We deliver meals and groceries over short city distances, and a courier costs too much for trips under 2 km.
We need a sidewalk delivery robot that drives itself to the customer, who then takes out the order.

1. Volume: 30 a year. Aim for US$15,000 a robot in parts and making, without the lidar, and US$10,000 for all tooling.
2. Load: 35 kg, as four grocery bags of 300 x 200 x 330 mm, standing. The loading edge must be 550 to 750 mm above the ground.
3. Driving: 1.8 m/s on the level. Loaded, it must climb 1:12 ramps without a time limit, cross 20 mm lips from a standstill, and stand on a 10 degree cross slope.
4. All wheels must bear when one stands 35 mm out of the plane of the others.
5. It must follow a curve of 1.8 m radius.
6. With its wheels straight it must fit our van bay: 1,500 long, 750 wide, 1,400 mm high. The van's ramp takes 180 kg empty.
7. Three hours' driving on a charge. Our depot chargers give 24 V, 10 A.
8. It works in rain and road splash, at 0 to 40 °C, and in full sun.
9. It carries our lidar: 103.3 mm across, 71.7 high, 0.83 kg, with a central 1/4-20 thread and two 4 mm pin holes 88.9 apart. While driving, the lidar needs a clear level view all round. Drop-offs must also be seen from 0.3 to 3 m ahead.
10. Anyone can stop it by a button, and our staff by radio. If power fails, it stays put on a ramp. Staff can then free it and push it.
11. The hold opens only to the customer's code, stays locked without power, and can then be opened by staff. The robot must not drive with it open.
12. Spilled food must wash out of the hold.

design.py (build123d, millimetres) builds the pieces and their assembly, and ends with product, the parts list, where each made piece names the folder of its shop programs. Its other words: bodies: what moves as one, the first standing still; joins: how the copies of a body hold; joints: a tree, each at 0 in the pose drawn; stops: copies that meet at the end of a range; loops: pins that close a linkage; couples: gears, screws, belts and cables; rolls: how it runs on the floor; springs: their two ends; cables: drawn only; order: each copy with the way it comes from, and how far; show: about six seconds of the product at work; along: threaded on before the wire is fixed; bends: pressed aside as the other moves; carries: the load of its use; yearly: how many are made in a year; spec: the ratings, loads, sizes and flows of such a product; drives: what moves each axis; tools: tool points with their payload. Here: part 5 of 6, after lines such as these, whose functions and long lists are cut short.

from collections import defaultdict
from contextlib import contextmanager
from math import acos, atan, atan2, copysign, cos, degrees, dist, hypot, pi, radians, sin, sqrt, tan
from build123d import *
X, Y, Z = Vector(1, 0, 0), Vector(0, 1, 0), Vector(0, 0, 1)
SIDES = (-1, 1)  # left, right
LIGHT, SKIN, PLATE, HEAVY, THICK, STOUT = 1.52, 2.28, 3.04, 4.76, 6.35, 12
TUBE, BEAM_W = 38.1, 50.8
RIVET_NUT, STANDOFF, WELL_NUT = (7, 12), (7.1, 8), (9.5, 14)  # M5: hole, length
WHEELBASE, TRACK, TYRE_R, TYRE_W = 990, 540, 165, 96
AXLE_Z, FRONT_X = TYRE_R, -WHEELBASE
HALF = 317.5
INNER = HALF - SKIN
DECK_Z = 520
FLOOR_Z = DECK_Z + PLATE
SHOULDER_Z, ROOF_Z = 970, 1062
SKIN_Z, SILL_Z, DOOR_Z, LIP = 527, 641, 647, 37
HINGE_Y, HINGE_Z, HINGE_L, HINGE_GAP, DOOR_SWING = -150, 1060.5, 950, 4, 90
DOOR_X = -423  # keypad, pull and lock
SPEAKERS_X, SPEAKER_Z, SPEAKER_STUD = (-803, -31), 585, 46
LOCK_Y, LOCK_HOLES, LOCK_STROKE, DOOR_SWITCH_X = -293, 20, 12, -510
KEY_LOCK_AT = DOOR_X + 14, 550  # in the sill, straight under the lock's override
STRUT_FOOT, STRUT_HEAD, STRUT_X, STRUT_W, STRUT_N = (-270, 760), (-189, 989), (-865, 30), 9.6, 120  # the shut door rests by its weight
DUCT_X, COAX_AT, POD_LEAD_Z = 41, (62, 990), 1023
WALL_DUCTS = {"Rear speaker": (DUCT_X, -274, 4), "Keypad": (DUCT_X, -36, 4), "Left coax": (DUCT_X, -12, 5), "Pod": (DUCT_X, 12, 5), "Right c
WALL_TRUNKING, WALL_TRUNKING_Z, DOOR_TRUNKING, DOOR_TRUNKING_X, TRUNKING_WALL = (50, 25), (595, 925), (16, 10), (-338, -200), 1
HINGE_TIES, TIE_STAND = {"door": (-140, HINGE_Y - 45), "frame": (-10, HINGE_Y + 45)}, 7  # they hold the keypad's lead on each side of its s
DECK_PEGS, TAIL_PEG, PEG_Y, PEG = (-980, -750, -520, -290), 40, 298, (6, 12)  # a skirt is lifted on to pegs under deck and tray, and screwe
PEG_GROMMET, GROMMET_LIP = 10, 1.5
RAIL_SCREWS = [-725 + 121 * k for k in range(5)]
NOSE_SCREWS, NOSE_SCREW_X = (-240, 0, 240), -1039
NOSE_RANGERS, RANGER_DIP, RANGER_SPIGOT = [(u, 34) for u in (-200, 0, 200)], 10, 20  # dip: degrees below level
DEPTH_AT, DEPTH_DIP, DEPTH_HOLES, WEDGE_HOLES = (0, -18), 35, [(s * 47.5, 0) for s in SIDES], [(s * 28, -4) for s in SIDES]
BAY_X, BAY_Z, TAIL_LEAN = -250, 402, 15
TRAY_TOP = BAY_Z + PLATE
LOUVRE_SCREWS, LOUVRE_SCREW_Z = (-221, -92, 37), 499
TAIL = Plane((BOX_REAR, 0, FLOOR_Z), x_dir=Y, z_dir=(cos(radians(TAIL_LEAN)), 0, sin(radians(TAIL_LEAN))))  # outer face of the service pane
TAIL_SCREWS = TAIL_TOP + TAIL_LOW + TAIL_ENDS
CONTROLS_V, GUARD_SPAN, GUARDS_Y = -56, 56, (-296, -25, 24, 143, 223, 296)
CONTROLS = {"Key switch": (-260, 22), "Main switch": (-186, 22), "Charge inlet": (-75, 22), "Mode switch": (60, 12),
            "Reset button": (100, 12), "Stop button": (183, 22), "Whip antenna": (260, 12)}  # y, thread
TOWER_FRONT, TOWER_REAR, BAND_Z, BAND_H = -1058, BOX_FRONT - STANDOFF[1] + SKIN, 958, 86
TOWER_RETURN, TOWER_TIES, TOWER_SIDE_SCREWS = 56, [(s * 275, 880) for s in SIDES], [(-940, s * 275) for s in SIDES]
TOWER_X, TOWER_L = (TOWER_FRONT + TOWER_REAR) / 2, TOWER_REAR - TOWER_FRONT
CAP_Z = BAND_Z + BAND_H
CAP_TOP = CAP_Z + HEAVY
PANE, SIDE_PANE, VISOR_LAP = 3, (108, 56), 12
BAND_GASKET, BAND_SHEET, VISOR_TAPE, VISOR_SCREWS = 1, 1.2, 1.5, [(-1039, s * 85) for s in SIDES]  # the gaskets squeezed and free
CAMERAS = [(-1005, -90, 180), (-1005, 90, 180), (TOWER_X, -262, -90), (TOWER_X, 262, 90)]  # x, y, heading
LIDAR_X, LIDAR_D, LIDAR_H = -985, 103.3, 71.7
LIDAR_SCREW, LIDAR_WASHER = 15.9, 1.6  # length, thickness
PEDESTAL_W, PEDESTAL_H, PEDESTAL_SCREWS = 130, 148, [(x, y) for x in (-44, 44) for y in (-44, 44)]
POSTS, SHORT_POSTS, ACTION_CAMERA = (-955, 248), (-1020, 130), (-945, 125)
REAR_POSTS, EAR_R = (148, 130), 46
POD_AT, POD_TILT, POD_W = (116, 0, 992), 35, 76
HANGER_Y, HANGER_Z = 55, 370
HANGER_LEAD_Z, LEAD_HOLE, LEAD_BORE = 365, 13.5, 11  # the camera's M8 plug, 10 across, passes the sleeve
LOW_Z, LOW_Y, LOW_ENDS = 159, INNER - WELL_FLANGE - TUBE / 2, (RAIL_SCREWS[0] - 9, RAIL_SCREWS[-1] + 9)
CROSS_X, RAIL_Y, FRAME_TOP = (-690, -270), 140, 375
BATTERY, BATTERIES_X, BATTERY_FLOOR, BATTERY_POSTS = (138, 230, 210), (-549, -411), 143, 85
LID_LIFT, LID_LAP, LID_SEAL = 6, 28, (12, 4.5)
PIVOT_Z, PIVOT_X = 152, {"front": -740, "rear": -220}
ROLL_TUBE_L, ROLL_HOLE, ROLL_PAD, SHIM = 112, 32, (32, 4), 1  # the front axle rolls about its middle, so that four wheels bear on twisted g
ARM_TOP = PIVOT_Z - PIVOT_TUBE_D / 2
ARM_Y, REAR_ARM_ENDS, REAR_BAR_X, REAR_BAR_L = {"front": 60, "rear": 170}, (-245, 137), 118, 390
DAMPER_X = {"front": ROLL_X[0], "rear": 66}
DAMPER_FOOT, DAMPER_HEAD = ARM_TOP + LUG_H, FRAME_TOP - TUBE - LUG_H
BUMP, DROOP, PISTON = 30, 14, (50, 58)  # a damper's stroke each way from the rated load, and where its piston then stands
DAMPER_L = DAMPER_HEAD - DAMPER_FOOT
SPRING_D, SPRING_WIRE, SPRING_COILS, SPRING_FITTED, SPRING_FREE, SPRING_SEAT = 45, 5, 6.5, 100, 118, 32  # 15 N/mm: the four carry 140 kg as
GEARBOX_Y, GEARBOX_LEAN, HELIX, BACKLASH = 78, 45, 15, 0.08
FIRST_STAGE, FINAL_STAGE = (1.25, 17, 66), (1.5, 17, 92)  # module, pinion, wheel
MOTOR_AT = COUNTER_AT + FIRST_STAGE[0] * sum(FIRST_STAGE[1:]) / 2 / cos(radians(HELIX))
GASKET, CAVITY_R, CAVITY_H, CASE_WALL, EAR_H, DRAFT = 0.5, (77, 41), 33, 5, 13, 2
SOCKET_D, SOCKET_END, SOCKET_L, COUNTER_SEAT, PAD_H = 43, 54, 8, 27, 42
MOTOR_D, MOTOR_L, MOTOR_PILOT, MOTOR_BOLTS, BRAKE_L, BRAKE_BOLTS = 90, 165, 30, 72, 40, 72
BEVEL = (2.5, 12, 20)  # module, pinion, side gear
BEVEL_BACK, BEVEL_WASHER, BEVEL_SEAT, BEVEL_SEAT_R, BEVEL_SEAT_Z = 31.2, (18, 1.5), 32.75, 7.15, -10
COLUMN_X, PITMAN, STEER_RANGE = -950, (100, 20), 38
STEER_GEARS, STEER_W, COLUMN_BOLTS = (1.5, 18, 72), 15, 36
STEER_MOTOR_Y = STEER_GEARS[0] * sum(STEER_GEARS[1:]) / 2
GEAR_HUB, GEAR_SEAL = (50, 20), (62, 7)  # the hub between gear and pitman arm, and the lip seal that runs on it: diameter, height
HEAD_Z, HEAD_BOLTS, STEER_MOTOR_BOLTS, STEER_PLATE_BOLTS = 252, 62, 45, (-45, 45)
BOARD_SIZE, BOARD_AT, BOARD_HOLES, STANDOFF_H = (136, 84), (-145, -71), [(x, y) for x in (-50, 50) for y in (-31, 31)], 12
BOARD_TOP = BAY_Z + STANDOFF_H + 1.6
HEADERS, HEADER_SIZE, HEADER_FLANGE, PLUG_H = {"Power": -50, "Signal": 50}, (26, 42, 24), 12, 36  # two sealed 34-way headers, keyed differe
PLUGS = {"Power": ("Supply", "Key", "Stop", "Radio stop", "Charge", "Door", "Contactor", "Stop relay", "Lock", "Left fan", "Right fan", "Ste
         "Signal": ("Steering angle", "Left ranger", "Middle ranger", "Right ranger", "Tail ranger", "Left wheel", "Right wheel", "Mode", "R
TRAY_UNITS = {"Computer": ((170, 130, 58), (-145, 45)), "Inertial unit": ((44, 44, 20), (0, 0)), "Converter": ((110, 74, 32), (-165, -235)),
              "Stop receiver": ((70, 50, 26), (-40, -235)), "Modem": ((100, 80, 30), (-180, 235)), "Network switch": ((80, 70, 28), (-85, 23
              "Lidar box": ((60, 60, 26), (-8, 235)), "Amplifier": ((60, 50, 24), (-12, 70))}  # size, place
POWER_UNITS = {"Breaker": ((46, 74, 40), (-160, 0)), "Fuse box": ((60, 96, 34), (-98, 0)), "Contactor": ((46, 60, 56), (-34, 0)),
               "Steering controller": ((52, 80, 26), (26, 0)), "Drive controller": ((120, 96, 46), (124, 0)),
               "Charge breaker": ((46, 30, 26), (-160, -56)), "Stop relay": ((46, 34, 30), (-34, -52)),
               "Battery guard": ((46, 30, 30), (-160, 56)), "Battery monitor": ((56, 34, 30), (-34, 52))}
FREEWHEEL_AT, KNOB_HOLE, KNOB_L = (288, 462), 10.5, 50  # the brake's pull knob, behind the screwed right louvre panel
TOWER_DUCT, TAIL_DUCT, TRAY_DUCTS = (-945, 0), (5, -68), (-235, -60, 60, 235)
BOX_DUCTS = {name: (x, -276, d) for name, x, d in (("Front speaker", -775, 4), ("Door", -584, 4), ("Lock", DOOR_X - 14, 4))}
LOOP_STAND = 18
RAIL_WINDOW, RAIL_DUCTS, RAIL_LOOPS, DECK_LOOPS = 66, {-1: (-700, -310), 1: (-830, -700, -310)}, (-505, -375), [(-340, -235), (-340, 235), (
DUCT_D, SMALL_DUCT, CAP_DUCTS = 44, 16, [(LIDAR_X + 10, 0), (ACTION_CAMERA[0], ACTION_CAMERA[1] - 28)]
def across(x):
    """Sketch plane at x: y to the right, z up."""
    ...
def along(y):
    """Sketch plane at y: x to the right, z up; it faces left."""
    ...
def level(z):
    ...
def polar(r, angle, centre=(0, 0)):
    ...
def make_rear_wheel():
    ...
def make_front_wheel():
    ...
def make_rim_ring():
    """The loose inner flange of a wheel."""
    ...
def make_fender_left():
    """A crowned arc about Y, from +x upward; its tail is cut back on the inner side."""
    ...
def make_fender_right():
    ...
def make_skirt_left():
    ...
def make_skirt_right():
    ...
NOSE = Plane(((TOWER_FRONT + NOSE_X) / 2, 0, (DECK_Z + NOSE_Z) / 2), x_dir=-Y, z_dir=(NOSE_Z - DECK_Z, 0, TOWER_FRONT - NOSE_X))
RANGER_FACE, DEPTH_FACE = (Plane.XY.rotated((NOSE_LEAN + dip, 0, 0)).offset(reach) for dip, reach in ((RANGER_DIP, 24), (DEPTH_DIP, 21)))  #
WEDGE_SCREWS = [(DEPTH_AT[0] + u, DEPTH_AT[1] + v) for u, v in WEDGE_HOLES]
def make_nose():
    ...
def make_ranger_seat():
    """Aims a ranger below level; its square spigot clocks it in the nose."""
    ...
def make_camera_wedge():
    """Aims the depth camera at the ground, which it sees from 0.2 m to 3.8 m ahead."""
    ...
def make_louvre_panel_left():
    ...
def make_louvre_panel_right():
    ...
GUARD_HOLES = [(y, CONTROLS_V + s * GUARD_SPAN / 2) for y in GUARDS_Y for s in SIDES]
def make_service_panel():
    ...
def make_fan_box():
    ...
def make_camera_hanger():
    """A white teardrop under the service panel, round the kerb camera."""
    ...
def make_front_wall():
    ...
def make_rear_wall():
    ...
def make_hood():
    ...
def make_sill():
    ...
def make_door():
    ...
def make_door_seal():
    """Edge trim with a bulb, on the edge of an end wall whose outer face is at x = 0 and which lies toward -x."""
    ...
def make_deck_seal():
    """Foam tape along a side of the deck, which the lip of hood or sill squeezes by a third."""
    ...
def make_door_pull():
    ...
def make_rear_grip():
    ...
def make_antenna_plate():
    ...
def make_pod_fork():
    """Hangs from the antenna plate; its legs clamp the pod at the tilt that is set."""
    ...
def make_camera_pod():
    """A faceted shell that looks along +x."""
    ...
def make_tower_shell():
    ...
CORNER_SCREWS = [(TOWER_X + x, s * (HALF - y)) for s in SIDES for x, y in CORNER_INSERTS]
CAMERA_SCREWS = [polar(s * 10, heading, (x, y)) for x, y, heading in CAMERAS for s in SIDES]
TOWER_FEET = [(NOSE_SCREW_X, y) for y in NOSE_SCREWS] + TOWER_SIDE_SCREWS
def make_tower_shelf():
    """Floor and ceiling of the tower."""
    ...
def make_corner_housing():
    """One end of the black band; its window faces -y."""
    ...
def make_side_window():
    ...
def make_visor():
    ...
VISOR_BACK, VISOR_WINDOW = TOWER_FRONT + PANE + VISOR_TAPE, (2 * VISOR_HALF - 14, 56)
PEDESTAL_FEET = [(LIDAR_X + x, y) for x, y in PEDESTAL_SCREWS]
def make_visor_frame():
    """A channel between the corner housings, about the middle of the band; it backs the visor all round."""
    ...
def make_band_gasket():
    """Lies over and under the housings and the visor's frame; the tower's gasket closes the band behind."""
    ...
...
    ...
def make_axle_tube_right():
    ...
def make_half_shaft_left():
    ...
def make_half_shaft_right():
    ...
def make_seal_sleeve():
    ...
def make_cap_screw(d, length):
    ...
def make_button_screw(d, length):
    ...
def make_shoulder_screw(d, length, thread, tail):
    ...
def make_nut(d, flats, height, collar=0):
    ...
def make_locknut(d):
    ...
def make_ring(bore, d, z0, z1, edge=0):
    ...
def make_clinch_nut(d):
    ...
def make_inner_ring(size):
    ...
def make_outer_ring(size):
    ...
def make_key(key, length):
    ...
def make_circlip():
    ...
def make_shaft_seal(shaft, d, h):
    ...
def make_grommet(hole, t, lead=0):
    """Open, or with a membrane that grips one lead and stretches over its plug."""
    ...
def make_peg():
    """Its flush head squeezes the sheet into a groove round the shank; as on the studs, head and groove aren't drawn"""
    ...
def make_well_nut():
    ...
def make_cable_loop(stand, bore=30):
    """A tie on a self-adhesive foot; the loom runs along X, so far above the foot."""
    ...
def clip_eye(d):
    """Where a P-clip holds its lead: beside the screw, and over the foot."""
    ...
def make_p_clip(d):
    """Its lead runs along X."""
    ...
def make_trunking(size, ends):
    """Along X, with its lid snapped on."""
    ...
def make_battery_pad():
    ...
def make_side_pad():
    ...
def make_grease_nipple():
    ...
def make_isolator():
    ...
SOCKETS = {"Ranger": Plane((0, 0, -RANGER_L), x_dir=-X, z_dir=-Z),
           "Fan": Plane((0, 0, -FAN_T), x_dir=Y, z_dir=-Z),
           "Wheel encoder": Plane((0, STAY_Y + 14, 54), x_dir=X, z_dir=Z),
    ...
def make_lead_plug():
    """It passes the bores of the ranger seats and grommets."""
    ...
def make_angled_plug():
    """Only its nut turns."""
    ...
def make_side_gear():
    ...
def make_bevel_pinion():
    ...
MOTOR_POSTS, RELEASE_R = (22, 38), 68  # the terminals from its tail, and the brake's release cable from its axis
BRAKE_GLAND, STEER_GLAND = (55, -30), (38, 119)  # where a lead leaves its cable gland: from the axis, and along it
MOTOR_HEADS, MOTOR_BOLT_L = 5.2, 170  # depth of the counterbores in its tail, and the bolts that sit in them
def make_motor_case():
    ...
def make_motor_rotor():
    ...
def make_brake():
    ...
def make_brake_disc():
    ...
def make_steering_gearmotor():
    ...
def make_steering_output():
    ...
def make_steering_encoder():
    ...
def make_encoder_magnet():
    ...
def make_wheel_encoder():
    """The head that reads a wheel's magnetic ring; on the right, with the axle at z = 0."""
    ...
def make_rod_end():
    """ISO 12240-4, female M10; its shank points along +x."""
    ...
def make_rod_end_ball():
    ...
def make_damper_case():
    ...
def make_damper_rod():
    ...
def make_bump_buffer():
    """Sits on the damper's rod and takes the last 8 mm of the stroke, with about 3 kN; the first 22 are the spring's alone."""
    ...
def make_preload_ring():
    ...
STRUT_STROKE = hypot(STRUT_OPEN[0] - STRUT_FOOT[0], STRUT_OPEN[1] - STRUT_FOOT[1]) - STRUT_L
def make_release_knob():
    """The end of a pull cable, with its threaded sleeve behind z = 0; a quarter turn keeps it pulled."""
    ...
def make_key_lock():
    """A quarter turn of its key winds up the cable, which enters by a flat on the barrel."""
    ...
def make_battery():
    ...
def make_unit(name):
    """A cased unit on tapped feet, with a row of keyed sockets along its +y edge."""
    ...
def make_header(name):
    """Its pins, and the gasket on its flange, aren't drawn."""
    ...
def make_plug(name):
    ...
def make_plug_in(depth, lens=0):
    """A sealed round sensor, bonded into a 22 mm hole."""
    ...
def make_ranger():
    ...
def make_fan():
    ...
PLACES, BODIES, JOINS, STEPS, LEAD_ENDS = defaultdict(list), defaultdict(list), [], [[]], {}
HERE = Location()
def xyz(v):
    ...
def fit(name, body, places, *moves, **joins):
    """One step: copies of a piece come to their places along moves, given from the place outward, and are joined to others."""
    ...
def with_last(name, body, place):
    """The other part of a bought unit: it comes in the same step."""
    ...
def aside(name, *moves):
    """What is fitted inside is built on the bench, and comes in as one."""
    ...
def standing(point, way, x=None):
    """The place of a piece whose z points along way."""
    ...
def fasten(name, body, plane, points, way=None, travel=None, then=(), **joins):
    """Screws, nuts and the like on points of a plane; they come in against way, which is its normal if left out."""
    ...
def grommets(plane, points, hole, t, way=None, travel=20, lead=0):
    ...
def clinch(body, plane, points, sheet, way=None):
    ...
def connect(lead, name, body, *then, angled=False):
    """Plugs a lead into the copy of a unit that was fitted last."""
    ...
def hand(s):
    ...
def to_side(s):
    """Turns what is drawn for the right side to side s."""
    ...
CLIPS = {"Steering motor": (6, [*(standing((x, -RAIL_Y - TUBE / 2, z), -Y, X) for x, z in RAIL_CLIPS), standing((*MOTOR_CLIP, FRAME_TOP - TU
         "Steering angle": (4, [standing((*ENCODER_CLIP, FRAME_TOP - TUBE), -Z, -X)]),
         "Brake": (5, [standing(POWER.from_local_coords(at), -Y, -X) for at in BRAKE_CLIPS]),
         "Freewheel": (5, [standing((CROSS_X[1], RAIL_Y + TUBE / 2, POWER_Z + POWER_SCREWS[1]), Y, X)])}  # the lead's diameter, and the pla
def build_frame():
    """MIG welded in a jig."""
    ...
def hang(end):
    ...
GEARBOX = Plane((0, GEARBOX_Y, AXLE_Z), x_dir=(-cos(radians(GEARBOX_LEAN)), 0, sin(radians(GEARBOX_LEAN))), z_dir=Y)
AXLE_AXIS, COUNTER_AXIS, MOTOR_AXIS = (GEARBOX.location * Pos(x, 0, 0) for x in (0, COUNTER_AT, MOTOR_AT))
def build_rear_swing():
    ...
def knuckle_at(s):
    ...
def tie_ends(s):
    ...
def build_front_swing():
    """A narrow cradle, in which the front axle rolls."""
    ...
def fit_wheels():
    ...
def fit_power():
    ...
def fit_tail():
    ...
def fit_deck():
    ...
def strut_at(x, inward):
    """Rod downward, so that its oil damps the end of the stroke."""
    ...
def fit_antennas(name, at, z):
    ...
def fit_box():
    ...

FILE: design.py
def build_tower():
    shell = fit("Tower shell", "frame", HERE)
    shelves = [fit("Tower shelf", "frame", Pos(0, 0, z), up * Z * 30, weld=shell)[0] for z, up in zip((FLOOR_Z, BAND_Z - SKIN), SIDES)]
    fasten("Standoff M5x8", "frame", across(TOWER_REAR - SKIN), TOWER_TIES, travel=15, press=shell)
    clinch("frame", level(FLOOR_Z + SKIN), TOWER_FEET, shelves[:1])
    under, middle, low, high = level(BAND_Z - SKIN), BAND_Z + BAND_H / 2, BAND_Z + BAND_GASKET, CAP_Z - BAND_GASKET
    fit("Band gasket", "frame", Pos(0, 0, BAND_Z + BAND_GASKET / 2), Z * 30)
    fit("Camera", "frame", [Pos(x, y, BAND_Z) * Rot(0, 0, heading) for x, y, heading in CAMERAS], Z * 30)
    housings = []
    for s in SIDES:
        fasten("Button screw M4x10", "frame", under, [c for c in CAMERA_SCREWS if c[1] * s > 0], -Z, then=[s * Y * -60, X * 150])
        inserts = [c for c in CORNER_SCREWS if c[1] * s > 0]
        with aside(f"{hand(s)} corner", Z * 100):
            housing = fit("Corner housing", "frame", Pos(TOWER_X, s * HALF, low) * to_side(-s))
            fasten("Insert M4x6", "frame", level(low), inserts, -Z, press=housing)
            fasten("Insert M4x6", "frame", level(high), inserts, press=housing)
            fit("Side window", "frame", standing((TOWER_X, s * (HALF - PANE), middle), s * Y, X), s * Y * 20, glue=housing)
        housings += housing
        fasten("Button screw M4x10", "frame", under, inserts, -Z, then=[s * Y * -60, X * 160])
    with aside("visor frame", X * -40):
        backing = fit("Visor frame", "frame", Pos(0, 0, middle))
        clinch("frame", level(low + SKIN), VISOR_SCREWS, backing)
        clinch("frame", level(high - SKIN), VISOR_SCREWS, backing, -Z)
    fasten("Button screw M5x10", "frame", under, VISOR_SCREWS, -Z, then=[X * 160])
    tape = fit("Visor tape", "frame", standing((VISOR_BACK, 0, middle), -X, Y), X * -20, glue=housings + backing)
    fit("Visor", "frame", standing((VISOR_BACK - VISOR_TAPE, 0, middle), -X, Y), X * -20, glue=tape)
    fit("Band gasket", "frame", Pos(0, 0, CAP_Z - BAND_GASKET / 2), Z * 30)
    with aside("tower cap", Z * 40):
        fit("Tower cap", "frame", Pos(0, 0, CAP_Z))
        for at, hole, lead in zip(CAP_DUCTS, (DUCT_D, SMALL_DUCT), (6, 3)):
            grommets(level(CAP_Z), [at], hole, HEAVY, lead=lead)
        fit_antennas("Antenna", POSTS, CAP_Z)
        fit_antennas("Short antenna", SHORT_POSTS, CAP_Z)
        with aside("lidar", Z * 30):
            pedestal = fit("Pedestal", "frame", Pos(LIDAR_X, 0, CAP_TOP))
            fasten("Insert M5x8", "frame", level(CAP_TOP), PEDESTAL_FEET, -Z, press=pedestal)
            top = Pos(LIDAR_X, 0, CAP_TOP + PEDESTAL_H)
            fit("Lidar", "frame", top, Z * 30)
            with_last("Lidar window", "frame", top)
            seat = level(CAP_TOP + PEDESTAL_H - 8)
            fasten("Lidar washer", "frame", seat, [(LIDAR_X, 0)], -Z, 170)
            fasten("Lidar screw", "frame", seat.offset(-LIDAR_WASHER), [(LIDAR_X, 0)], -Z, 170)
        fit("Action camera", "frame", Pos(*ACTION_CAMERA, CAP_TOP), Z * 30)
        fasten("Button screw M5x12", "frame", level(CAP_Z), [*PEDESTAL_FEET, ACTION_CAMERA], -Z)
    fasten("Button screw M4x12", "frame", level(CAP_TOP), CORNER_SCREWS)
    fasten("Button screw M5x12", "frame", level(CAP_TOP), VISOR_SCREWS)


RANGER_PLANES = [Plane(NOSE.location * Pos(*at) * RANGER_FACE.location) for at in NOSE_RANGERS]
NOSE_LEADS = ("Right ranger", "Middle ranger", "Left ranger")
DEPTH_PLANE = Plane(NOSE.location * Pos(*DEPTH_AT) * DEPTH_FACE.location)


def build_nose():
    nose, out = fit("Nose", "frame", HERE), NOSE.z_dir
    for at, face, name in zip(NOSE_RANGERS, RANGER_PLANES, NOSE_LEADS):
        seat = fit("Ranger seat", "frame", NOSE.location * Pos(*at), out * 30, glue=nose)
        fit("Ranger", "frame", face.location, face.z_dir * 30, glue=seat)
        connect(name, "Ranger", "frame")
    with aside("depth camera", out * 30):
        wedge = fit("Camera wedge", "frame", NOSE.location * Pos(*DEPTH_AT))
        fasten("Insert M4x6", "frame", NOSE, WEDGE_SCREWS, -out, press=wedge)
        fit("Depth camera", "frame", DEPTH_PLANE.location, DEPTH_PLANE.z_dir * 30)
        fasten("Button screw M4x10", "frame", DEPTH_PLANE.offset(-4), DEPTH_HOLES, -DEPTH_PLANE.z_dir, 40)
    fasten("Button screw M4x8", "frame", NOSE.offset(-SKIN), WEDGE_SCREWS, -out)


def close_body():
    grommets(level(FLOOR_Z), [TOWER_DUCT], DUCT_D, PLATE, -Z)
    with aside("nose", X * -80):
        build_nose()
    fasten("Button screw M5x12", "frame", level(DECK_Z - SKIN), [(NOSE_SCREW_X, y) for y in NOSE_SCREWS], -Z, 20)
    with aside("service panel", TAIL.z_dir * 40, X * 150):
        fit("Service panel", "frame", TAIL.location)
        fit("Guard loop", "frame", [TAIL.location * Pos(y, CONTROLS_V) for y in GUARDS_Y], TAIL.z_dir * 30)
        fasten("Button screw M4x8", "frame", TAIL_INSIDE, GUARD_HOLES, -TAIL.z_dir)
        for name, (y, d) in CONTROLS.items():
            fit(name, "frame", TAIL.location * Pos(y, CONTROLS_V), TAIL.z_dir * 60)
            fasten("Panel nut" if d == 22 else "Thin nut M12x1", "frame", TAIL_INSIDE, [(y, CONTROLS_V)], -TAIL.z_dir, 40)
            if name in SOCKETS:
                connect(name.split()[0], name, "frame", angled=d == 22)
    fasten("Button screw M5x10", "frame", TAIL, TAIL_SCREWS, travel=50)
    for s in SIDES:
        out, side = s * Y, along(s * HALF)
        fit(f"Louvre panel {hand(s)}", "frame", HERE, out * 30)
        fasten("Button screw M5x10", "frame", side, [(x, LOUVRE_SCREW_Z) for x in LOUVRE_SCREWS], out)
        with aside(f"{hand(s)} skirt", Z * -10, out * 60):
            fit(f"Skirt {hand(s)}", "frame", HERE)
            for z, pegs in ((DECK_Z, DECK_PEGS), (BAY_Z, [TAIL_PEG])):
                grommets(level(z - GROMMET_LIP - SKIN), [(x, s * PEG_Y) for x in pegs], PEG_GROMMET, SKIN)
        fasten("Button screw M5x20", "frame", side, [(x, LOW_Z) for x in RAIL_SCREWS], out)


build_frame()
with aside("rear swing arm", Z * -260):
    build_rear_swing()
hang("rear")
with aside("front swing arm", Z * -300):
    build_front_swing()
hang("front")
fit_tail()
fit_power()
fit_deck()
fit_box()
close_body()
fit_wheels()

# ================================================================ motion
def hinge(name, on, at, axis, moves=None, **more):
    return {"name": name, "type": "hinge", "on": on, "moves": moves or name, "at": xyz(at), "axis": xyz(axis), **more}


def slide(name, on, at, axis, travel, moves=None, **more):
    return {**hinge(name, on, at, axis, moves, **more), "type": "slide", "range": travel}


def swing_range(end):
    """The turn of a swing arm at which its dampers reach either end of their stroke."""
    u = DAMPER_X[end] - PIVOT_X[end]
    foot, head = Vector(abs(u), DAMPER_FOOT - PIVOT_Z), Vector(abs(u), DAMPER_HEAD - PIVOT_Z)
    spread = [degrees(acos((foot.length ** 2 + head.length ** 2 - (DAMPER_L + d) ** 2) / (2 * foot.length * head.length))) for d in (DROOP, 0, -BUMP)]
    return [round(spread[1] - spread[0], 2), round(spread[1] - spread[2], 2)]


REAR_AXLE = (0, GEARBOX_Y, AXLE_Z)
PAD_EDGE = ARM_Y["front"] + ROLL_PAD[0] / 2, AXLE_Z - ARM_TOP - ROLL_PAD[1]
ROLL = round(degrees(acos(TUBE / 2 / hypot(*PAD_EDGE)) - atan2(*PAD_EDGE)), 2)  # 41 mm of twist across the track; the tyres give 16 more

JOINTS = [hinge("rear swing", "frame", (PIVOT_X["rear"], 0, PIVOT_Z), -Y, range=swing_range("rear"), holds_by="load"),
          hinge("front swing", "frame", (PIVOT_X["front"], 0, PIVOT_Z), Y, range=swing_range("front"), holds_by="load"),
          hinge("front axle", "front swing", (FRONT_X, 0, AXLE_Z), X, range=[-ROLL, ROLL], holds_by="load"),
          hinge("drive", "rear swing", REAR_AXLE, -Y, "differential"),
          hinge("countershaft", "rear swing", COUNTER_AXIS.position, -Y),
          hinge("motor", "rear swing", MOTOR_AXIS.position, -Y),
          hinge("first bevel", "differential", REAR_AXLE, -GEARBOX.x_dir),
          hinge("second bevel", "differential", REAR_AXLE, GEARBOX.x_dir),
          hinge("steering", "front axle", (COLUMN_X, 0, HEAD_Z), -Z, "column", range=[-STEER_RANGE, STEER_RANGE]),
          hinge("steering pinion", "front axle", (*STEER_MOTOR_AT, HEAD_Z), -Z),
          hinge("door", "frame", (DOOR_X, HINGE_Y, HINGE_Z), -X, range=[0, DOOR_SWING], after={"lock": LOCK_STROKE}, holds_by=["Strut tube-1", "Strut rod-1"]),
          slide("lock", "frame", (DOOR_X, LOCK_Y, SILL_Z), -Z, [0, LOCK_STROKE], "bolt")]
LOOPS, SPRINGS, STOPS = [], [], [{"joint": "door", "at": DOOR_SWING, "between": ["Strut rod-1", "Strut tube-1"]}]
for k, s in enumerate(SIDES, 1):
    side, (inner, outer) = hand(s), tie_ends(s)
    STOPS.append({"joint": "front axle", "at": -s * ROLL, "between": ["Axle beam-1", f"Roll pad-{k}"]})
    JOINTS += [hinge(f"{side} rear wheel", "differential", (0, GEARBOX_Y + s * (CAVITY_H + 1), AXLE_Z), -Y),
               hinge(f"{side} knuckle", "front axle", knuckle_at(s), Z),
               hinge(f"{side} front wheel", f"{side} knuckle", (FRONT_X, s * TRACK / 2, AXLE_Z), -Y),
               hinge(f"{side} tie rod", "column", inner, Z)]
    LOOPS.append({"between": [f"{side} tie rod", f"{side} knuckle"], "at": xyz(outer), "axis": xyz(Z)})
for k, (end, s) in enumerate([(end, s) for end in ("rear", "front") for s in SIDES], 1):
    name, foot = f"{end} {hand(s)} damper", Vector(DAMPER_X[end], s * ARM_Y[end], DAMPER_FOOT)
    JOINTS += [hinge(name, f"{end} swing", foot, Y), slide(name + " rod", name, foot + Z * sum(PISTON) / 2, Z, [-BUMP, DROOP])]
    LOOPS.append({"between": [name + " rod", "frame"], "at": xyz(foot + Z * DAMPER_L), "axis": xyz(Y)})
    SPRINGS.append({"copy": f"Coil spring-{k}", "from": [name, xyz(foot + Z * SPRING_SEAT)], "to": [name + " rod", xyz(foot + Z * (SPRING_SEAT + SPRING_FITTED))]})
    if s < 0:
        STOPS += [{"joint": f"{end} swing", "at": at, "between": [f"Damper rod-{k}", f"Damper case-{k}"]} for at in swing_range(end)]
for name, x, inward in zip(("front strut", "rear strut"), STRUT_X, (1, -1)):
    place = Plane(strut_at(x, inward))
    JOINTS += [hinge(name, "door", place.origin, X), slide(name + " rod", name, place.origin + place.z_dir * 195, place.z_dir, [0, round(STRUT_STROKE, 2)])]
    LOOPS.append({"between": [name + " rod", "frame"], "at": xyz((x + 5 * inward, *STRUT_FOOT)), "axis": xyz(X)})
COUPLES = [{"follows": "countershaft", "drive": "drive", "ratio": -FINAL_STAGE[2] / FINAL_STAGE[1], "between": ["Countershaft-1", "Final gear-1"]},
           {"follows": "motor", "drive": "countershaft", "ratio": -FIRST_STAGE[2] / FIRST_STAGE[1], "between": ["Motor pinion-1", "First gear-1"]},
           {"follows": "first bevel", "drive": "left rear wheel", "ratio": -BEVEL[2] / BEVEL[1], "between": ["Bevel pinion-1", "Side gear-1"]},
           {"follows": "second bevel", "drive": "left rear wheel", "ratio": -BEVEL[2] / BEVEL[1], "between": ["Bevel pinion-2", "Side gear-1"]},
           {"follows": "right rear wheel", "drive": "first bevel", "ratio": BEVEL[1] / BEVEL[2], "between": ["Side gear-2", "Bevel pinion-1"]},
           {"follows": "steering pinion", "drive": "steering", "ratio": -STEER_GEARS[2] / STEER_GEARS[1], "between": ["Steering pinion-1", "Steering gear-1"]}]


# ================================================================ cables but for the antennas' loops
def to(x=None, y=None, z=None):
    """A corner of a cable's way; what is left out stays as it was."""
    return x, y, z


def cable(d, start, *way, colour="black", on="frame"):
    """From one terminal by corners to another. A terminal is a point and the way out of it; a body's name hands the cable over in the next bend."""
    points, bodies = [start[0]], [on]
    for leg in way[:-1]:
        if isinstance(leg, str):
            on = leg
            continue
        points.append(start[0] + start[1] * leg if isinstance(leg, int) else Vector(*(old if new is None else new for old, new in zip(points[-1], leg))))
        bodies.append(on)
    end, out = way[-1]
    last = end + out * max((points[-1] - end).dot(out), 4.5 * d)
    points += [last, end] if (last - points[-1]).length > 1 else [end]
    bodies += [on] * (len(points) - len(bodies))
    legs = [b - a for a, b in zip(points, points[1:])]
    turns = [0, *(tan(radians(a.get_angle(b)) / 2) for a, b in zip(legs, legs[1:])), 0]
    through = [[bodies[0], xyz(start[0]), xyz(start[1])]]
    for k in range(1, len(legs)):
        if turns[k] > 0.01:
            room = min(legs[j].length / (turns[j] + turns[j + 1]) for j in (k - 1, k))
            radius = min(0.95 * room, 5 * d if bodies[k] == bodies[k - 1] else 80)
            for j, s in ((k - 1, -1), (k, 1)):
                through.append([bodies[j], xyz(points[k] + legs[j].normalized() * s * radius * turns[k]), xyz(legs[j].normalized())])
    CABLES.append({"d": d, "finish": f"{colour} rubber", "through": [*through, [on, xyz(end), xyz(-out)]]})


def socket(name, u=0):
    (_, w, h), (x, y) = (TRAY_UNITS | POWER_UNITS)[name]
    plane = POWER if name in POWER_UNITS else level(TRAY_TOP)
    return plane.from_local_coords((x + u, y + w / 2 - 12, h + 6)), plane.z_dir


def plug(name):
    """Where a lead leaves one of the board's two plugs."""
    header = next(h for h in PLUGS if name in PLUGS[h])
    row, column = divmod(PLUGS[header].index(name), 3)
    return Vector(BOARD_AT[0] + HEADERS[header] + 9 * (column - 1), BOARD_AT[1] + 8 * (row - 2), BOARD_TOP + PLUG_H), Z


def behind(name, u=0):
    y, d = CONTROLS[name]
    return TAIL.from_local_coords((y + u, CONTROLS_V, -1.2 * d)), -TAIL.z_dir


def clip(lead, k, dx=0, dy=0, dz=0):
    """A corner of a lead's way, so far from the eye of its clip k."""
    d, places = CLIPS[lead]
    return tuple(Plane(places[k]).from_local_coords((0, *clip_eye(d))) + (dx, dy, dz))


def down_wall(lead):
    """Through the trunking on the rear wall, and the lead's own grommet under it."""
    (x, y, _), (low, high) = WALL_DUCTS[lead], WALL_TRUNKING_Z
    return to(x, 0.4 * y, high + 20), to(z=low - 12), to(y=y, z=FLOOR_Z + 22), to(z=492)


def post(k, s):
    return Vector(BATTERIES_X[k], s * BATTERY_POSTS, BATTERY_FLOOR + BATTERY[2] + 9), Z


def lane(duct, k, start):
    """Place k of ten in a duct into the electronics bay, from x = start."""
    return to(start, *polar(11, 36 * k, (TRAY_DUCTS[duct], TRAY_DUCT_Z))), to(x=TRAY_FRONT + 14)


def in_rail(s, k, start):
    """Place k of eight in the channel of a body rail, which leads the signals past the batteries' hatch."""
    y, z = polar(9, 45 * k, (s * (WEB_Y + SKIN + LOOP_STAND), BODY_RAIL_Z))
    return to(start, y, z), to(x=RAIL_DUCTS[s][-1] - 25)


def into_rail(s, k):
    """The same, from between the rails."""
    y, z = polar(9, 45 * k, (s * 75, BODY_RAIL_Z))
    return to(RAIL_DUCTS[s][-2] - 47, y, z), *in_rail(s, k, RAIL_DUCTS[s][-2] + 21)


def down_tower(k):
    return to(*polar(12, 40 * k, TOWER_DUCT)), to(z=470 + 4 * k)


def up_tail(k, z, low=372):
    return to(*polar(11, 60 * k, TAIL_DUCT), low), to(z=z)


# Rails
#   24 V, 60 A: two batteries in series > breaker > main switch > fuse box, on 10 mm2; the minus bus returns through the shunt of the battery monitor.
#   Charging, 10 A: inlet > charge breaker > battery side of the main switch and minus bus, so that it charges switched off.
#   24 V switched, 60 A: fuse box > contactor > drive controller and steering controller, on 10 mm2; each has its minus from the bus of the fuse box.
#   12 V, 10 A: fuse box, 10 A > battery guard > converter > computer, modem, network switch, lidar box (which feeds the lidar), amplifier and interface board.
#   5 V, 1 A: step-down converter of the interface board > its processor, encoders, rangers, keypad, 0.3 A. Cameras and inertial unit hang on the computer's USB.
# Battery
#   The monitor counts charge in and out, senses 24 V at the breaker, and reports to the computer by USB, which turns the robot home at 35% and parks it at 20%.
#   At 22.5 V for a minute, about 10%, the guard cuts the converter. The contactor falls with the 12 V, and only monitor and guard still draw, 5 mA.
# Loads
#   Drive motor, 26 A and 64 A peak: drive controller, two leads of 10 mm2. Throttle: interface board.
#   Brake, 0.5 A: drive controller > stop relay > brake; the same leads take its release switch to the controller's inhibit input.
#   Steering motor, 3.5 A and 7 A peak: steering controller. Its set point: interface board.
#   Steering encoder, wheel encoders, four rangers, keypad, mode switch, reset button, computer (RS-232): inputs of the interface board, a cable each.
#   Every lead of the board's two plugs has a plug of its own at its far end, so the harness is made on the bench and each unit unplugs.
#   Fans, lock, coils of contactor and stop relay: MOSFET outputs of the interface board, a cable each, which also brings back the lock's bolt switch
#   and the contactor's mirror contact. Loudspeakers: a channel each of the amplifier, which hangs on the computer's USB.
#   Stop chain: 12 V > key switch > stop button > stop receiver > inhibit contact of the charge inlet > door switch > coils of contactor and stop relay.
#   If it opens, both drives lose their supply, and the relay cuts the brake's own lead, so that it falls in even while the motor generates.
CABLES = []
cable(7, post(0, 1), 36, post(1, 1), colour="red")
cable(7, post(0, -1), 30, to(y=-250), socket("Breaker", -12), colour="red")
cable(7, post(1, -1), 30, to(y=-290), socket("Battery monitor", 18))
cable(7, socket("Battery monitor", -18), 76, socket("Fuse box", -4))
cable(3, socket("Breaker", -4), 16, to(z=338), to(x=-522), socket("Battery monitor", -8), colour="red")
cable(3, socket("Battery monitor", 4), 16, to(z=456), *in_rail(-1, 7, -450), to(-298, -96), *lane(2, 7, -292), to(x=-230, z=488), socket("Computer", -72))
cable(7, socket("Breaker", 12), 92, to(z=490), *lane(0, 3, -420), to(x=-30), behind("Main switch", -4), colour="red")
cable(7, socket("Fuse box", -21), 76, to(z=490), *lane(0, 1, -420), to(x=-40), behind("Main switch", 4), colour="red")
cable(7, socket("Fuse box", 21), 56, socket("Contactor", 12), colour="red")
cable(7, socket("Contactor", -12), 50, socket("Drive controller", -48), colour="red")
cable(7, socket("Fuse box", 5), 100, socket("Drive controller", -36))
cable(7, socket("Contactor", 4), 34, socket("Steering controller", -4), colour="red")
cable(4, socket("Fuse box", 13), 30, to(z=330), to(x=-470), socket("Steering controller", -16))
cable(6, socket("Fuse box", -12), 44, socket("Battery guard", 12))
cable(6, socket("Battery guard", -12), 44, to(z=480), *lane(0, 9, -420), to(x=-200), socket("Converter", 10))
cable(6, behind("Charge inlet", -5), 26, to(y=-246), to(-60, z=480), to(x=-560), to(-654, -280, 440), to(z=240), socket("Charge breaker", -14))
cable(4, socket("Charge breaker"), 40, socket("Breaker", 4), colour="red")
cable(4, socket("Charge breaker", 14), 34, socket("Fuse box", -26))


def on_motor(z, u=0, v=0):
    """A point of the motor or its brake, z from the motor's tail toward the gearbox."""
    return GEARBOX.from_local_coords((MOTOR_AT + u, v, z - PAD_H - MOTOR_L))


for s, z, colour in zip(SIDES, MOTOR_POSTS[::-1], ("red", "black")):
    terminal = on_motor(z, MOTOR_D / 2 + 10), GEARBOX.x_dir
    cable(7, socket("Drive controller", 36 + 8 * s), 56 - 8 * s, to(x=CROSS_X[1] + TUBE / 2 + LOOP_STAND - 4 * s), "rear swing", to(y=terminal[0].Y), terminal, colour=colour)
cable(5, socket("Drive controller", -20), 30, to(z=236), socket("Stop relay", 14))
cable(5, socket("Stop relay"), 24, clip("Brake", 0, -42, -55), clip("Brake", 0, -42), clip("Brake", 2, 44), "rear swing", to(-212, z=218), to(-172, -159, 189),
      (on_motor(BRAKE_GLAND[1], v=-BRAKE_GLAND[0]), -GEARBOX.y_dir))
cable(6, socket("Steering controller", 16), 40, clip("Steering motor", 0, 82, -70), clip("Steering motor", 0, 44), clip("Steering motor", 2, -30),
      clip("Steering motor", 3, dy=-50, dz=42), clip("Steering motor", 3, dy=-50), clip("Steering motor", 3, dy=60), "front axle", to(-800, STEER_MOTOR_Y, HEAD_Z + HEAVY + STEER_GLAND[1]),
      (Vector(COLUMN_X + STEER_GLAND[0], STEER_MOTOR_Y, HEAD_Z + HEAVY + STEER_GLAND[1]), X))

for k, (name, u, out, line) in enumerate((("Contactor", -4, 22, "Contactor"), ("Steering controller", 6, 22, "Steering"), ("Drive controller", 0, 22, "Throttle"), ("Stop relay", -14, 84, "Stop relay"))):
    cable(4, socket(name, u), out, to(z=450 + 7 * k), to(-345 + 5 * k, -165), *lane(1, 6 + k, -272), plug(line))
cable(4, LEAD_ENDS["Steering angle"], "frame", 56, to(x=-850, z=356), clip("Steering angle", 0, -44, 16), clip("Steering angle", 0, -20), clip("Steering angle", 0, 28), to(-747, -66, 345),
      *into_rail(-1, 0), *lane(1, 0, -272), plug("Steering angle"), on="front axle")
for k, name in enumerate(NOSE_LEADS, 1):
    cable(3, LEAD_ENDS[name], 16, to(y=-40 - 8 * k), to(x=-960), *into_rail(-1, k), *lane(1, k, -272), plug(name))
cable(5, (DEPTH_PLANE.origin, -DEPTH_PLANE.z_dir), 66, to(-980, 50), *into_rail(1, 6), *lane(2, 6, -272), to(x=-210, z=490), socket("Computer", -62))

for k, s in enumerate(SIDES):
    side = hand(s).title()
    cable(4, LEAD_ENDS[f"{side} wheel"], 20, to(y=s * 180), to(y=s * 140, z=290), "frame", *up_tail(k, 472 + 5 * k, 290), plug(f"{side} wheel"), on="rear swing")
    cable(3, LEAD_ENDS[f"{side} fan"], 34, to(x=40), *up_tail(2 + k, 494 + 4 * k), plug(f"{side} fan"))
cable(3, LEAD_ENDS["Tail ranger"], 14, to(z=316), to(x=36), *up_tail(4, 468), plug("Tail ranger"))
cable(4, (Vector(DAMPER_X["rear"] + TUBE / 2 + 7, HANGER_Y, HANGER_LEAD_Z), -X), 72, *up_tail(5, 500), socket("Computer", 74))

cable(4, LEAD_ENDS["Key"], 16, to(24, -205, 478), to(y=-100), to(-10, z=480), plug("Key"))
cable(4, LEAD_ENDS["Stop"], 16, to(24, 120, 478), to(y=-30), to(-10, z=486), plug("Stop"))
cable(4, LEAD_ENDS["Charge"], 16, to(24, -24, 490), plug("Charge"))
cable(3, LEAD_ENDS["Mode"], 14, to(y=-20), to(-20, z=466), plug("Mode"))
cable(3, LEAD_ENDS["Reset"], 22, to(y=-10), to(-30, z=472), plug("Reset"))
cable(3, behind("Whip antenna"), 44, to(y=-200), socket("Stop receiver", 22))
cable(4, socket("Stop receiver", -10), 36, to(y=-100), plug("Radio stop"))

cable(4, socket("Converter", -32), 30, to(y=-116), plug("Supply"))
cable(5, socket("Converter", -22), 40, to(y=-20), to(y=40, z=498), socket("Computer", -42))
cable(4, socket("Converter", -12), 42, to(y=180), socket("Modem", -7))
cable(4, socket("Converter", -4), 38, to(y=180), socket("Network switch", -28))
cable(4, socket("Converter", 2), 34, to(y=180), socket("Lidar box"))
cable(4, plug("Computer"), 48, socket("Computer", -30))
cable(3, socket("Inertial unit"), 60, socket("Computer", 66))
cable(5, socket("Computer", 56), 30, to(-50, 60), to(z=462), to(y=200), socket("Network switch", -4))
cable(5, socket("Network switch", 12), 40, socket("Modem", 38))
cable(5, socket("Lidar box", -16), 30, socket("Network switch", 26))

LIDAR_SOCKET = Vector(LIDAR_X + LIDAR_D / 2 + 7, 0, CAP_TOP + PEDESTAL_H + 9), X
cable(6, LIDAR_SOCKET, 26, to(z=1104), to(*CAP_DUCTS[0]), to(z=1010), to(TOWER_DUCT[0], z=970), to(z=462), to(-830, 70), to(y=235), *lane(3, 0, -600), to(x=-80), socket("Lidar box", 16))
for k, (x, y, heading) in enumerate(CAMERAS):
    back = Vector(*polar(-1, heading))
    cable(4, (Vector(x, y, BAND_Z + BAND_H / 2) + back * 16, back), 36 if heading == 180 else 200, *down_tower(k), *into_rail(1, k), *lane(2, k, -272), to(x=-215 + 10 * k, z=502), socket("Computer", 6 + 10 * k))
cable(3, (Vector(*CAP_DUCTS[1], CAP_TOP + 47.6), -Z), 70, to(x=TOWER_DUCT[0] + 22, y=40), *down_tower(8), *into_rail(1, 5), *lane(2, 5, -272), to(x=-225, z=496), socket("Computer", -52))
for k, (x, y) in enumerate((x, s * y) for x, y in (POSTS, SHORT_POSTS) for s in SIDES):
    cable(3, (Vector(x, y, CAP_TOP - 16), -Z), 14, to(x=TOWER_DUCT[0] + 16, y=y / 2), *down_tower(4 + k), to(-820 - 6 * k, 70, 470), to(y=235), *lane(3, 2 + 2 * k, -600), socket("Modem", -30 + 6 * k))

for k, s in enumerate(SIDES):
    cable(5, (Vector(REAR_POSTS[0], s * REAR_POSTS[1], ROOF_Z + HEAVY - 16), -Z), 62, to(96, s * COAX_AT[0], COAX_AT[1]), to(x=DUCT_X - 9), *down_wall(f"{hand(s).title()} coax"),
          to(20 + 6 * k, 70), to(y=190), socket("Modem", 18 + 8 * k))
POD_BACK = Vector(*polar(-1, -POD_TILT)).rotate(Axis.X, 90)
cable(5, (Vector(POD_AT) - POD_BACK * 30, POD_BACK), 84, to(DUCT_X - 9, z=POD_LEAD_Z), *down_wall("Pod"), socket("Computer", 46))
DOOR_TIE, HOOD_TIE = (Vector(*at, ROOF_Z - SKIN - TIE_STAND) for at in HINGE_TIES.values())
cable(4, LEAD_ENDS["Keypad"], 172, to(*DOOR_TIE - X * 28), to(*DOOR_TIE + X * 26), "frame", to((DOOR_TIE.X + HOOD_TIE.X) / 2, HINGE_Y, 995), to(*HOOD_TIE - X * 26), to(x=DUCT_X),
      to(y=-15), *down_wall("Keypad"), plug("Keypad"), on="door")
SPEAKER_BACKS = [(Vector(at, 24 - INNER, SPEAKER_Z), Y) for at in SPEAKERS_X]
cable(4, SPEAKER_BACKS[1], 16, to(*WALL_DUCTS["Rear speaker"][:2]), to(z=496), to(y=-100), socket("Amplifier", 18))
cable(4, SPEAKER_BACKS[0], 15, to(*BOX_DUCTS["Front speaker"][:2]), to(z=462), *in_rail(-1, 6, -600), to(-296, -96), *lane(2, 4, -292), to(x=-220, z=492), socket("Amplifier", 6))
cable(4, socket("Converter", 18), 40, to(-172, -160), to(y=-90), to(y=-30, z=484), socket("Amplifier", -6))
cable(3, socket("Computer", -6), 20, socket("Amplifier", -18))
cable(4, LEAD_ENDS["Lock"], 10, to(*BOX_DUCTS["Lock"][:2], 536), to(z=502), to(y=-190), *in_rail(-1, 4, -425), *lane(1, 4, -272), plug("Lock"))
cable(4, LEAD_ENDS["Door"], 28, to(*BOX_DUCTS["Door"][:2], 590), to(z=502), to(y=-190), *in_rail(-1, 5, -560), *lane(1, 5, -272), plug("Door"))

# Bowden cables: the knob behind the right louvre panel frees the brake for pushing, the key lock in the sill opens the hold without power.
cable(5, (on_motor(0, *polar(RELEASE_R, -GEARBOX_LEAN)), Y), "frame", 120, clip("Freewheel", 0, 50, -130), clip("Freewheel", 0, 50), clip("Freewheel", 0, -80), to(y=FREEWHEEL_AT[0], z=390), to(z=FREEWHEEL_AT[1]),
      (Vector(TRAY_FRONT + PLATE - KNOB_L, *FREEWHEEL_AT), -X), colour="grey", on="rear swing")
cable(5, (Vector(KEY_LOCK_AT[0], LOCK_Y, SILL_Z - SKIN - 44), -Z), (Vector(KEY_LOCK_AT[0], LOCK_Y, KEY_LOCK_AT[1] + 9), Z), colour="grey")


def placed(name, piece):
    return [place * piece for place in PLACES[name]]


if __name__ == "__main__":
    assembly = Compound(children=[
        *placed("Lower rail", make_lower_rail()),  # Lower rail
        *placed("Lower cross", make_lower_cross()),  # Lower cross
        *placed("Battery tray", make_battery_tray()),  # Battery tray
        *placed("Pivot lug", make_pivot_lug()),  # Pivot lug
        *placed("Post", make_post()),  # Post
        *placed("Upper rail left", make_upper_rail_left()),  # Upper rail left
        *placed("Upper rail right", make_upper_rail_right()),  # Upper rail right
        *placed("Upper cross", make_upper_cross()),  # Upper cross
        *placed("Tail cross", make_tail_cross()),  # Tail cross
        *placed("Crush sleeve", make_crush_sleeve()),  # Crush sleeve
        *placed("Damper lug", make_damper_lug()),  # Damper lug
        *placed("Rear bar", make_rear_bar()),  # Rear bar
        *placed("Rear arm", make_rear_arm()),  # Rear arm
        *placed("Pivot tube", make_pivot_tube()),  # Pivot tube
        *placed("Fan lug", make_fan_lug()),  # Fan lug
        *placed("Pivot bush", make_pivot_bush()),  # Pivot bush
        *placed("Pivot shaft", make_pivot_shaft()),  # Pivot shaft
        *placed("Gearbox motor half", make_gearbox_motor_half()),  # Gearbox motor half
        *placed("Axle tube left", make_axle_tube_left()),  # Axle tube left
        *placed("Motor pinion", make_motor_pinion()),  # Motor pinion
        *placed("Countershaft", make_countershaft()),  # Countershaft
        *placed("First gear", make_first_gear()),  # First gear
        *placed("Differential case", make_differential_case()),  # Differential case
        *placed("Cross pin", make_cross_pin()),  # Cross pin
        *placed("Final gear", make_final_gear()),  # Final gear
        *placed("Differential cap", make_differential_cap()),  # Differential cap
        *placed("Gearbox gasket", make_gearbox_gasket()),  # Gearbox gasket
        *placed("Gearbox outer half", make_gearbox_outer_half()),  # Gearbox outer half
        *placed("Axle tube right", make_axle_tube_right()),  # Axle tube right
        *placed("Axle clamp", make_axle_clamp()),  # Axle clamp
        *placed("Half shaft left", make_half_shaft_left()),  # Half shaft left
        *placed("Seal sleeve", make_seal_sleeve()),  # Seal sleeve
        *placed("Half shaft right", make_half_shaft_right()),  # Half shaft right
        *placed("Rear stay", make_rear_stay()),  # Rear stay
        *placed("Coil spring", make_coil_spring()),  # Coil spring
        *placed("Axle beam", make_axle_beam()),  # Axle beam
        *placed("Beam sleeve", make_beam_sleeve()),  # Beam sleeve
        *placed("Front arm", make_front_arm()),  # Front arm
        *placed("Roll cross", make_roll_cross()),  # Roll cross
        *placed("Roll lug", make_roll_lug()),  # Roll lug
        *placed("Roll tube", make_roll_tube()),  # Roll tube
        *placed("Roll shaft", make_roll_shaft()),  # Roll shaft
        *placed("Yoke", make_yoke()),  # Yoke
        *placed("Knuckle", make_knuckle()),  # Knuckle
        *placed("Stub axle", make_stub_axle()),  # Stub axle
        *placed("Steering arm", make_steering_arm()),  # Steering arm
        *placed("Front stay", make_front_stay()),  # Front stay
        *placed("Kingpin bush", make_kingpin_bush()),  # Kingpin bush
        *placed("Kingpin", make_kingpin()),  # Kingpin
        *placed("Steering plate", make_steering_plate()),  # Steering plate
        *placed("Steering head", make_steering_head()),  # Steering head
        *placed("Bearing spacer", make_bearing_spacer()),  # Bearing spacer
        *placed("Wheel spacer", make_wheel_spacer()),  # Wheel spacer
        *placed("Axle washer", make_axle_washer()),  # Axle washer
        *placed("Steering pinion", make_steering_pinion()),  # Steering pinion
        *placed("Steering column", make_steering_column()),  # Steering column
        *placed("Steering gear", make_steering_gear()),  # Steering gear
        *placed("Pinion housing", make_pinion_housing()),  # Pinion housing
        *placed("Gear guard", make_gear_guard()),  # Gear guard
        *placed("Guard gasket", make_guard_gasket()),  # Guard gasket
        *placed("Gear hub", make_gear_hub()),  # Gear hub
        *placed("Encoder gasket", make_encoder_gasket()),  # Encoder gasket
        *placed("Pitman arm", make_pitman_arm()),  # Pitman arm
        *placed("Tie rod", make_tie_rod()),  # Tie rod
        *placed("Camera hanger", make_camera_hanger()),  # Camera hanger
        *placed("Fan box", make_fan_box()),  # Fan box
        *placed("Battery strap", make_battery_strap()),  # Battery strap
        *placed("Power plate", make_power_plate()),  # Power plate
        *placed("Belly pan", make_belly_pan()),  # Belly pan
        *placed("Electronics tray", make_electronics_tray()),  # Electronics tray
        *placed("Interface board", make_interface_board()),  # Interface board
        *placed("Board cover", make_board_cover()),  # Board cover
        *placed("Body rail", make_body_rail()),  # Body rail
        *placed("Deck", make_deck()),  # Deck
        *placed("Liner", make_liner()),  # Liner
        *placed("Foam pad", make_foam_pad()),  # Foam pad
        *placed("Hatch lid", make_hatch_lid()),  # Hatch lid
        *placed("Lid pad", make_lid_pad()),  # Lid pad
        *placed("Hood", make_hood()),  # Hood
        *placed("Front wall", make_front_wall()),  # Front wall
        *placed("Rear wall", make_rear_wall()),  # Rear wall
        *placed("Sill", make_sill()),  # Sill
        *placed("Strut boss", make_strut_boss()),  # Strut boss
        *placed("Rear grip", make_rear_grip()),  # Rear grip
        *placed("Door", make_door()),  # Door
        *placed("Door rib", make_door_rib()),  # Door rib
        *placed("Door pull", make_door_pull()),  # Door pull
        *placed("Tower shell", make_tower_shell()),  # Tower shell
        *placed("Tower shelf", make_tower_shelf()),  # Tower shelf
        *placed("Corner housing", make_corner_housing()),  # Corner housing
        *placed("Side window", make_side_window()),  # Side window
        *placed("Visor", make_visor()),  # Visor
        *placed("Visor frame", make_visor_frame()),  # Visor frame
        *placed("Band gasket", make_band_gasket()),  # Band gasket
        *placed("Tower cap", make_tower_cap()),  # Tower cap
        *placed("Pedestal", make_pedestal()),  # Pedestal
        *placed("Antenna plate", make_antenna_plate()),  # Antenna plate
        *placed("Pod fork", make_pod_fork()),  # Pod fork
        *placed("Camera pod", make_camera_pod()),  # Camera pod
        *placed("Nose", make_nose()),  # Nose
        *placed("Ranger seat", make_ranger_seat()),  # Ranger seat
        *placed("Camera wedge", make_camera_wedge()),  # Camera wedge
        *placed("Service panel", make_service_panel()),  # Service panel
        *placed("Louvre panel left", make_louvre_panel_left()),  # Louvre panel left
        *placed("Skirt left", make_skirt_left()),  # Skirt left
        *placed("Louvre panel right", make_louvre_panel_right()),  # Louvre panel right
        *placed("Skirt right", make_skirt_right()),  # Skirt right
        *placed("Fender left", make_fender_left()),  # Fender left
        *placed("Rear wheel", make_rear_wheel()),  # Rear wheel
        *placed("Fender right", make_fender_right()),  # Fender right
        *placed("Front wheel", make_front_wheel()),  # Front wheel
        *placed("Rim ring", make_rim_ring()),  # Rim ring
        *placed("Clinch nut M5", make_clinch_nut(5)),  # Clinch nut M5
        *placed("Well nut", make_well_nut()),  # Well nut
        *placed("Peg", make_peg()),  # Peg
        *placed("Grommet 10x2.28", make_grommet(PEG_GROMMET, SKIN)),  # Grommet 10x2.28
        *placed("Rivet nut", make_ring(5, RIVET_NUT[0], -RIVET_NUT[1], 0)),  # Rivet nut
        *placed("Cable sleeve", make_ring(LEAD_BORE, LEAD_HOLE - 0.06, -TUBE, 0)),  # Cable sleeve
        *placed("Release knob", make_release_knob()),  # Release knob
        *placed("Key lock", make_key_lock()),  # Key lock
        *placed("Thin nut M10x1", make_nut(10, 16, 5)),  # Thin nut M10x1
        *placed("Isolator", make_isolator()),  # Isolator
        *placed("Washer M8", make_ring(8.4, 16, 0, 1.6)),  # Washer M8
        *placed("Cap screw M8x50", make_cap_screw(8, 50)),  # Cap screw M8x50
        *placed("Motor case", make_motor_case()),  # Motor case

        *placed("Motor rotor", make_motor_rotor()),  # Motor rotor
        *placed("Key 3x12", make_key(3, 12)),  # Key 3x12
        *placed("Motor bolt", make_cap_screw(5, MOTOR_BOLT_L)),  # Motor bolt
        *placed("Brake", make_brake()),  # Brake
        *placed("Brake disc", make_brake_disc()),  # Brake disc
        *placed("Cap screw M4x50", make_cap_screw(4, 50)),  # Cap screw M4x50
        *placed("Key 5x12", make_key(5, 12)),  # Key 5x12
        *placed("Inner ring 6002", make_inner_ring(6002)),  # Inner ring 6002
        *placed("Outer ring 6002", make_outer_ring(6002)),  # Outer ring 6002
        *placed("Side gear", make_side_gear()),  # Side gear
        *placed("Bevel pinion", make_bevel_pinion()),  # Bevel pinion
        *placed("Thrust washer", make_ring(10.05, BEVEL_WASHER[0], 0, BEVEL_WASHER[1])),  # Thrust washer
        *placed("Button screw M6x30", make_button_screw(6, 30)),  # Button screw M6x30
        *placed("Inner ring 6005", make_inner_ring(6005)),  # Inner ring 6005
        *placed("Outer ring 6005", make_outer_ring(6005)),  # Outer ring 6005
        *placed("Dowel", make_ring(0, 6, 0, 24, 0.6)),  # Dowel
        *placed("Cap screw M6x25", make_cap_screw(6, 25)),  # Cap screw M6x25
        *placed("Cap screw M6x20", make_cap_screw(6, 20)),  # Cap screw M6x20
        *placed("Inner ring 6004", make_inner_ring(6004)),  # Inner ring 6004
        *placed("Outer ring 6004", make_outer_ring(6004)),  # Outer ring 6004
        *placed("Circlip", make_circlip()),  # Circlip
        *placed("Shaft seal", make_shaft_seal(25, 42, 7)),  # Shaft seal
        *placed("Hub seal", make_shaft_seal(GEAR_HUB[0], *GEAR_SEAL)),  # Hub seal
        *placed("Magnet ring", make_ring(35.08, 50, 0, 10)),  # Magnet ring
        *placed("Key 6x45", make_key(6, 45)),  # Key 6x45
        *placed("Wheel encoder", make_wheel_encoder()),  # Wheel encoder
        *placed("Button screw M4x10", make_button_screw(4, 10)),  # Button screw M4x10
        *placed("Cap screw M8x110", make_cap_screw(8, 110)),  # Cap screw M8x110
        *placed("Locknut M8", make_locknut(8)),  # Locknut M8
        *placed("Damper case", make_damper_case()),  # Damper case
        *placed("Damper rod", make_damper_rod()),  # Damper rod
        *placed("Bump buffer", make_bump_buffer()),  # Bump buffer
        *placed("Preload ring", make_preload_ring()),  # Preload ring
        *placed("Damper bolt", make_shoulder_screw(10, 30, 8, 13)),  # Damper bolt
        *placed("Cap screw M10x25", make_cap_screw(10, 25)),  # Cap screw M10x25
        *placed("Shim", make_ring(10.5, 30, 0, SHIM)),  # Shim
        *placed("Roll pad", make_roll_pad()),  # Roll pad
        *placed("Grease nipple", make_grease_nipple()),  # Grease nipple
        *placed("Locknut M12", make_locknut(12)),  # Locknut M12
        *placed("Button screw M5x12", make_button_screw(5, 12)),  # Button screw M5x12
        *placed("Inner ring 6202", make_inner_ring(6202)),  # Inner ring 6202
        *placed("Outer ring 6202", make_outer_ring(6202)),  # Outer ring 6202
        *placed("Steering gearmotor", make_steering_gearmotor()),  # Steering gearmotor
        *placed("Steering output", make_steering_output()),  # Steering output
        *placed("Key 4x14", make_key(4, 14)),  # Key 4x14
        *placed("Inner ring 6001", make_inner_ring(6001)),  # Inner ring 6001
        *placed("Outer ring 6001", make_outer_ring(6001)),  # Outer ring 6001
        *placed("Cap screw M5x50", make_cap_screw(5, 50)),  # Cap screw M5x50
        *placed("Insert M4x6", make_ring(4, 5, -6, 0)),  # Insert M4x6
        *placed("Spring pin", make_ring(3.6, 6, -40, 0, 0.4)),  # Spring pin
        *placed("Cap screw M6x50", make_cap_screw(6, 50)),  # Cap screw M6x50
        *placed("Steering encoder", make_steering_encoder()),  # Steering encoder
        *placed("Encoder magnet", make_encoder_magnet()),  # Encoder magnet
        *placed("Cap screw M3x10", make_cap_screw(3, 10)),  # Cap screw M3x10
        *placed("Cap screw M8x70", make_cap_screw(8, 70)),  # Cap screw M8x70
        *placed("Thin nut M10", make_nut(10, 16, 5)),  # Thin nut M10
        *placed("Rod end", make_rod_end()),  # Rod end
        *placed("Rod end ball", make_rod_end_ball()),  # Rod end ball
        *placed("Washer M10", make_ring(10.5, 20, 0, 2)),  # Washer M10
        *placed("Cap screw M10x35", make_cap_screw(10, 35)),  # Cap screw M10x35
        *placed("Locknut M10", make_locknut(10)),  # Locknut M10
        *placed("Button screw M5x16", make_button_screw(5, 16)),  # Button screw M5x16
        *placed("Rear camera", make_plug_in(22, 3)),  # Rear camera
        *placed("Fan", make_fan()),  # Fan
        *placed("Button screw M4x35", make_button_screw(4, 35)),  # Button screw M4x35
        *placed("Locknut M4", make_locknut(4)),  # Locknut M4
        *placed("Ranger", make_ranger()),  # Ranger
        *placed("Button screw M5x8", make_button_screw(5, 8)),  # Button screw M5x8
        *placed("Side pad", make_side_pad()),  # Side pad
        *placed("Battery", make_battery()),  # Battery
        *placed("Battery pad", make_battery_pad()),  # Battery pad
        *placed("Button screw M5x10", make_button_screw(5, 10)),  # Button screw M5x10
        *placed("Breaker", make_unit("Breaker")),  # Breaker
        *placed("Fuse box", make_unit("Fuse box")),  # Fuse box
        *placed("Contactor", make_unit("Contactor")),  # Contactor
        *placed("Steering controller", make_unit("Steering controller")),  # Steering controller
        *placed("Drive controller", make_unit("Drive controller")),  # Drive controller
        *placed("Charge breaker", make_unit("Charge breaker")),  # Charge breaker
        *placed("Stop relay", make_unit("Stop relay")),  # Stop relay
        *placed("Battery guard", make_unit("Battery guard")),  # Battery guard
        *placed("Battery monitor", make_unit("Battery monitor")),  # Battery monitor
        *placed("Rail loop", make_cable_loop(LOOP_STAND)),  # Rail loop
        *placed("Standoff M3x12", make_ring(3, 4.2, 0, 12)),  # Standoff M3x12
        *placed("Grommet 44x3.04", make_grommet(44, 3.04)),  # Grommet 44x3.04
        *placed("Button screw M3x6", make_button_screw(3, 6)),  # Button screw M3x6
        *placed("Computer", make_unit("Computer")),  # Computer
        *placed("Inertial unit", make_unit("Inertial unit")),  # Inertial unit
        *placed("Converter", make_unit("Converter")),  # Converter
        *placed("Stop receiver", make_unit("Stop receiver")),  # Stop receiver
        *placed("Modem", make_unit("Modem")),  # Modem
        *placed("Network switch", make_unit("Network switch")),  # Network switch
        *placed("Lidar box", make_unit("Lidar box")),  # Lidar box
        *placed("Amplifier", make_unit("Amplifier")),  # Amplifier
        *placed("Cover seal", make_cover_seal()),  # Cover seal
        *placed("Power header", make_header("Power")),  # Power header
        *placed("Power plug", make_plug("Power")),  # Power plug
        *placed("Signal header", make_header("Signal")),  # Signal header
        *placed("Signal plug", make_plug("Signal")),  # Signal plug
        *placed("Grommet 66x2.28", make_grommet(66, 2.28)),  # Grommet 66x2.28
        *placed("Button screw M8x12", make_button_screw(8, 12)),  # Button screw M8x12
        *placed("Standoff M5x8", make_ring(5, STANDOFF[0], 0, STANDOFF[1])),  # Standoff M5x8
        *placed("Standoff M5x12", make_ring(5, STANDOFF[0], 0, LINER_LIFT)),  # Standoff M5x12
        *placed("Standoff M5x6", make_ring(5, STANDOFF[0], 0, LID_LIFT)),  # Standoff M5x6
        *placed("Deck seal", make_deck_seal()),  # Deck seal
        *placed("Lid seal", make_lid_seal()),  # Lid seal
        *placed("Button screw M5x6", make_button_screw(5, 6)),  # Button screw M5x6
        *placed("Nylon washer M5", make_ring(5.3, 10, 0, 1)),  # Nylon washer M5
        *placed("Grommet 16x3.04x4", make_grommet(16, 3.04, 4)),  # Grommet 16x3.04x4
        *placed("Deck loop", make_cable_loop(DECK_Z - TRAY_DUCT_Z)),  # Deck loop
        *placed("Lead tie", make_cable_loop(TIE_STAND, 4)),  # Lead tie
        *placed("P-clip 4", make_p_clip(4)),  # P-clip 4
        *placed("P-clip 5", make_p_clip(5)),  # P-clip 5
        *placed("P-clip 6", make_p_clip(6)),  # P-clip 6
        *placed("Wall trunking", make_trunking(WALL_TRUNKING, WALL_TRUNKING_Z)),  # Wall trunking
        *placed("Door trunking", make_trunking(DOOR_TRUNKING, DOOR_TRUNKING_X)),  # Door trunking
        *placed("Lead plug", make_lead_plug()),  # Lead plug
        *placed("Angled plug", make_angled_plug()),  # Angled plug
        *placed("Door seal", make_door_seal()),  # Door seal
        *placed("Stud M4x10", make_ring(0, 4, 0, 10)),  # Stud M4x10
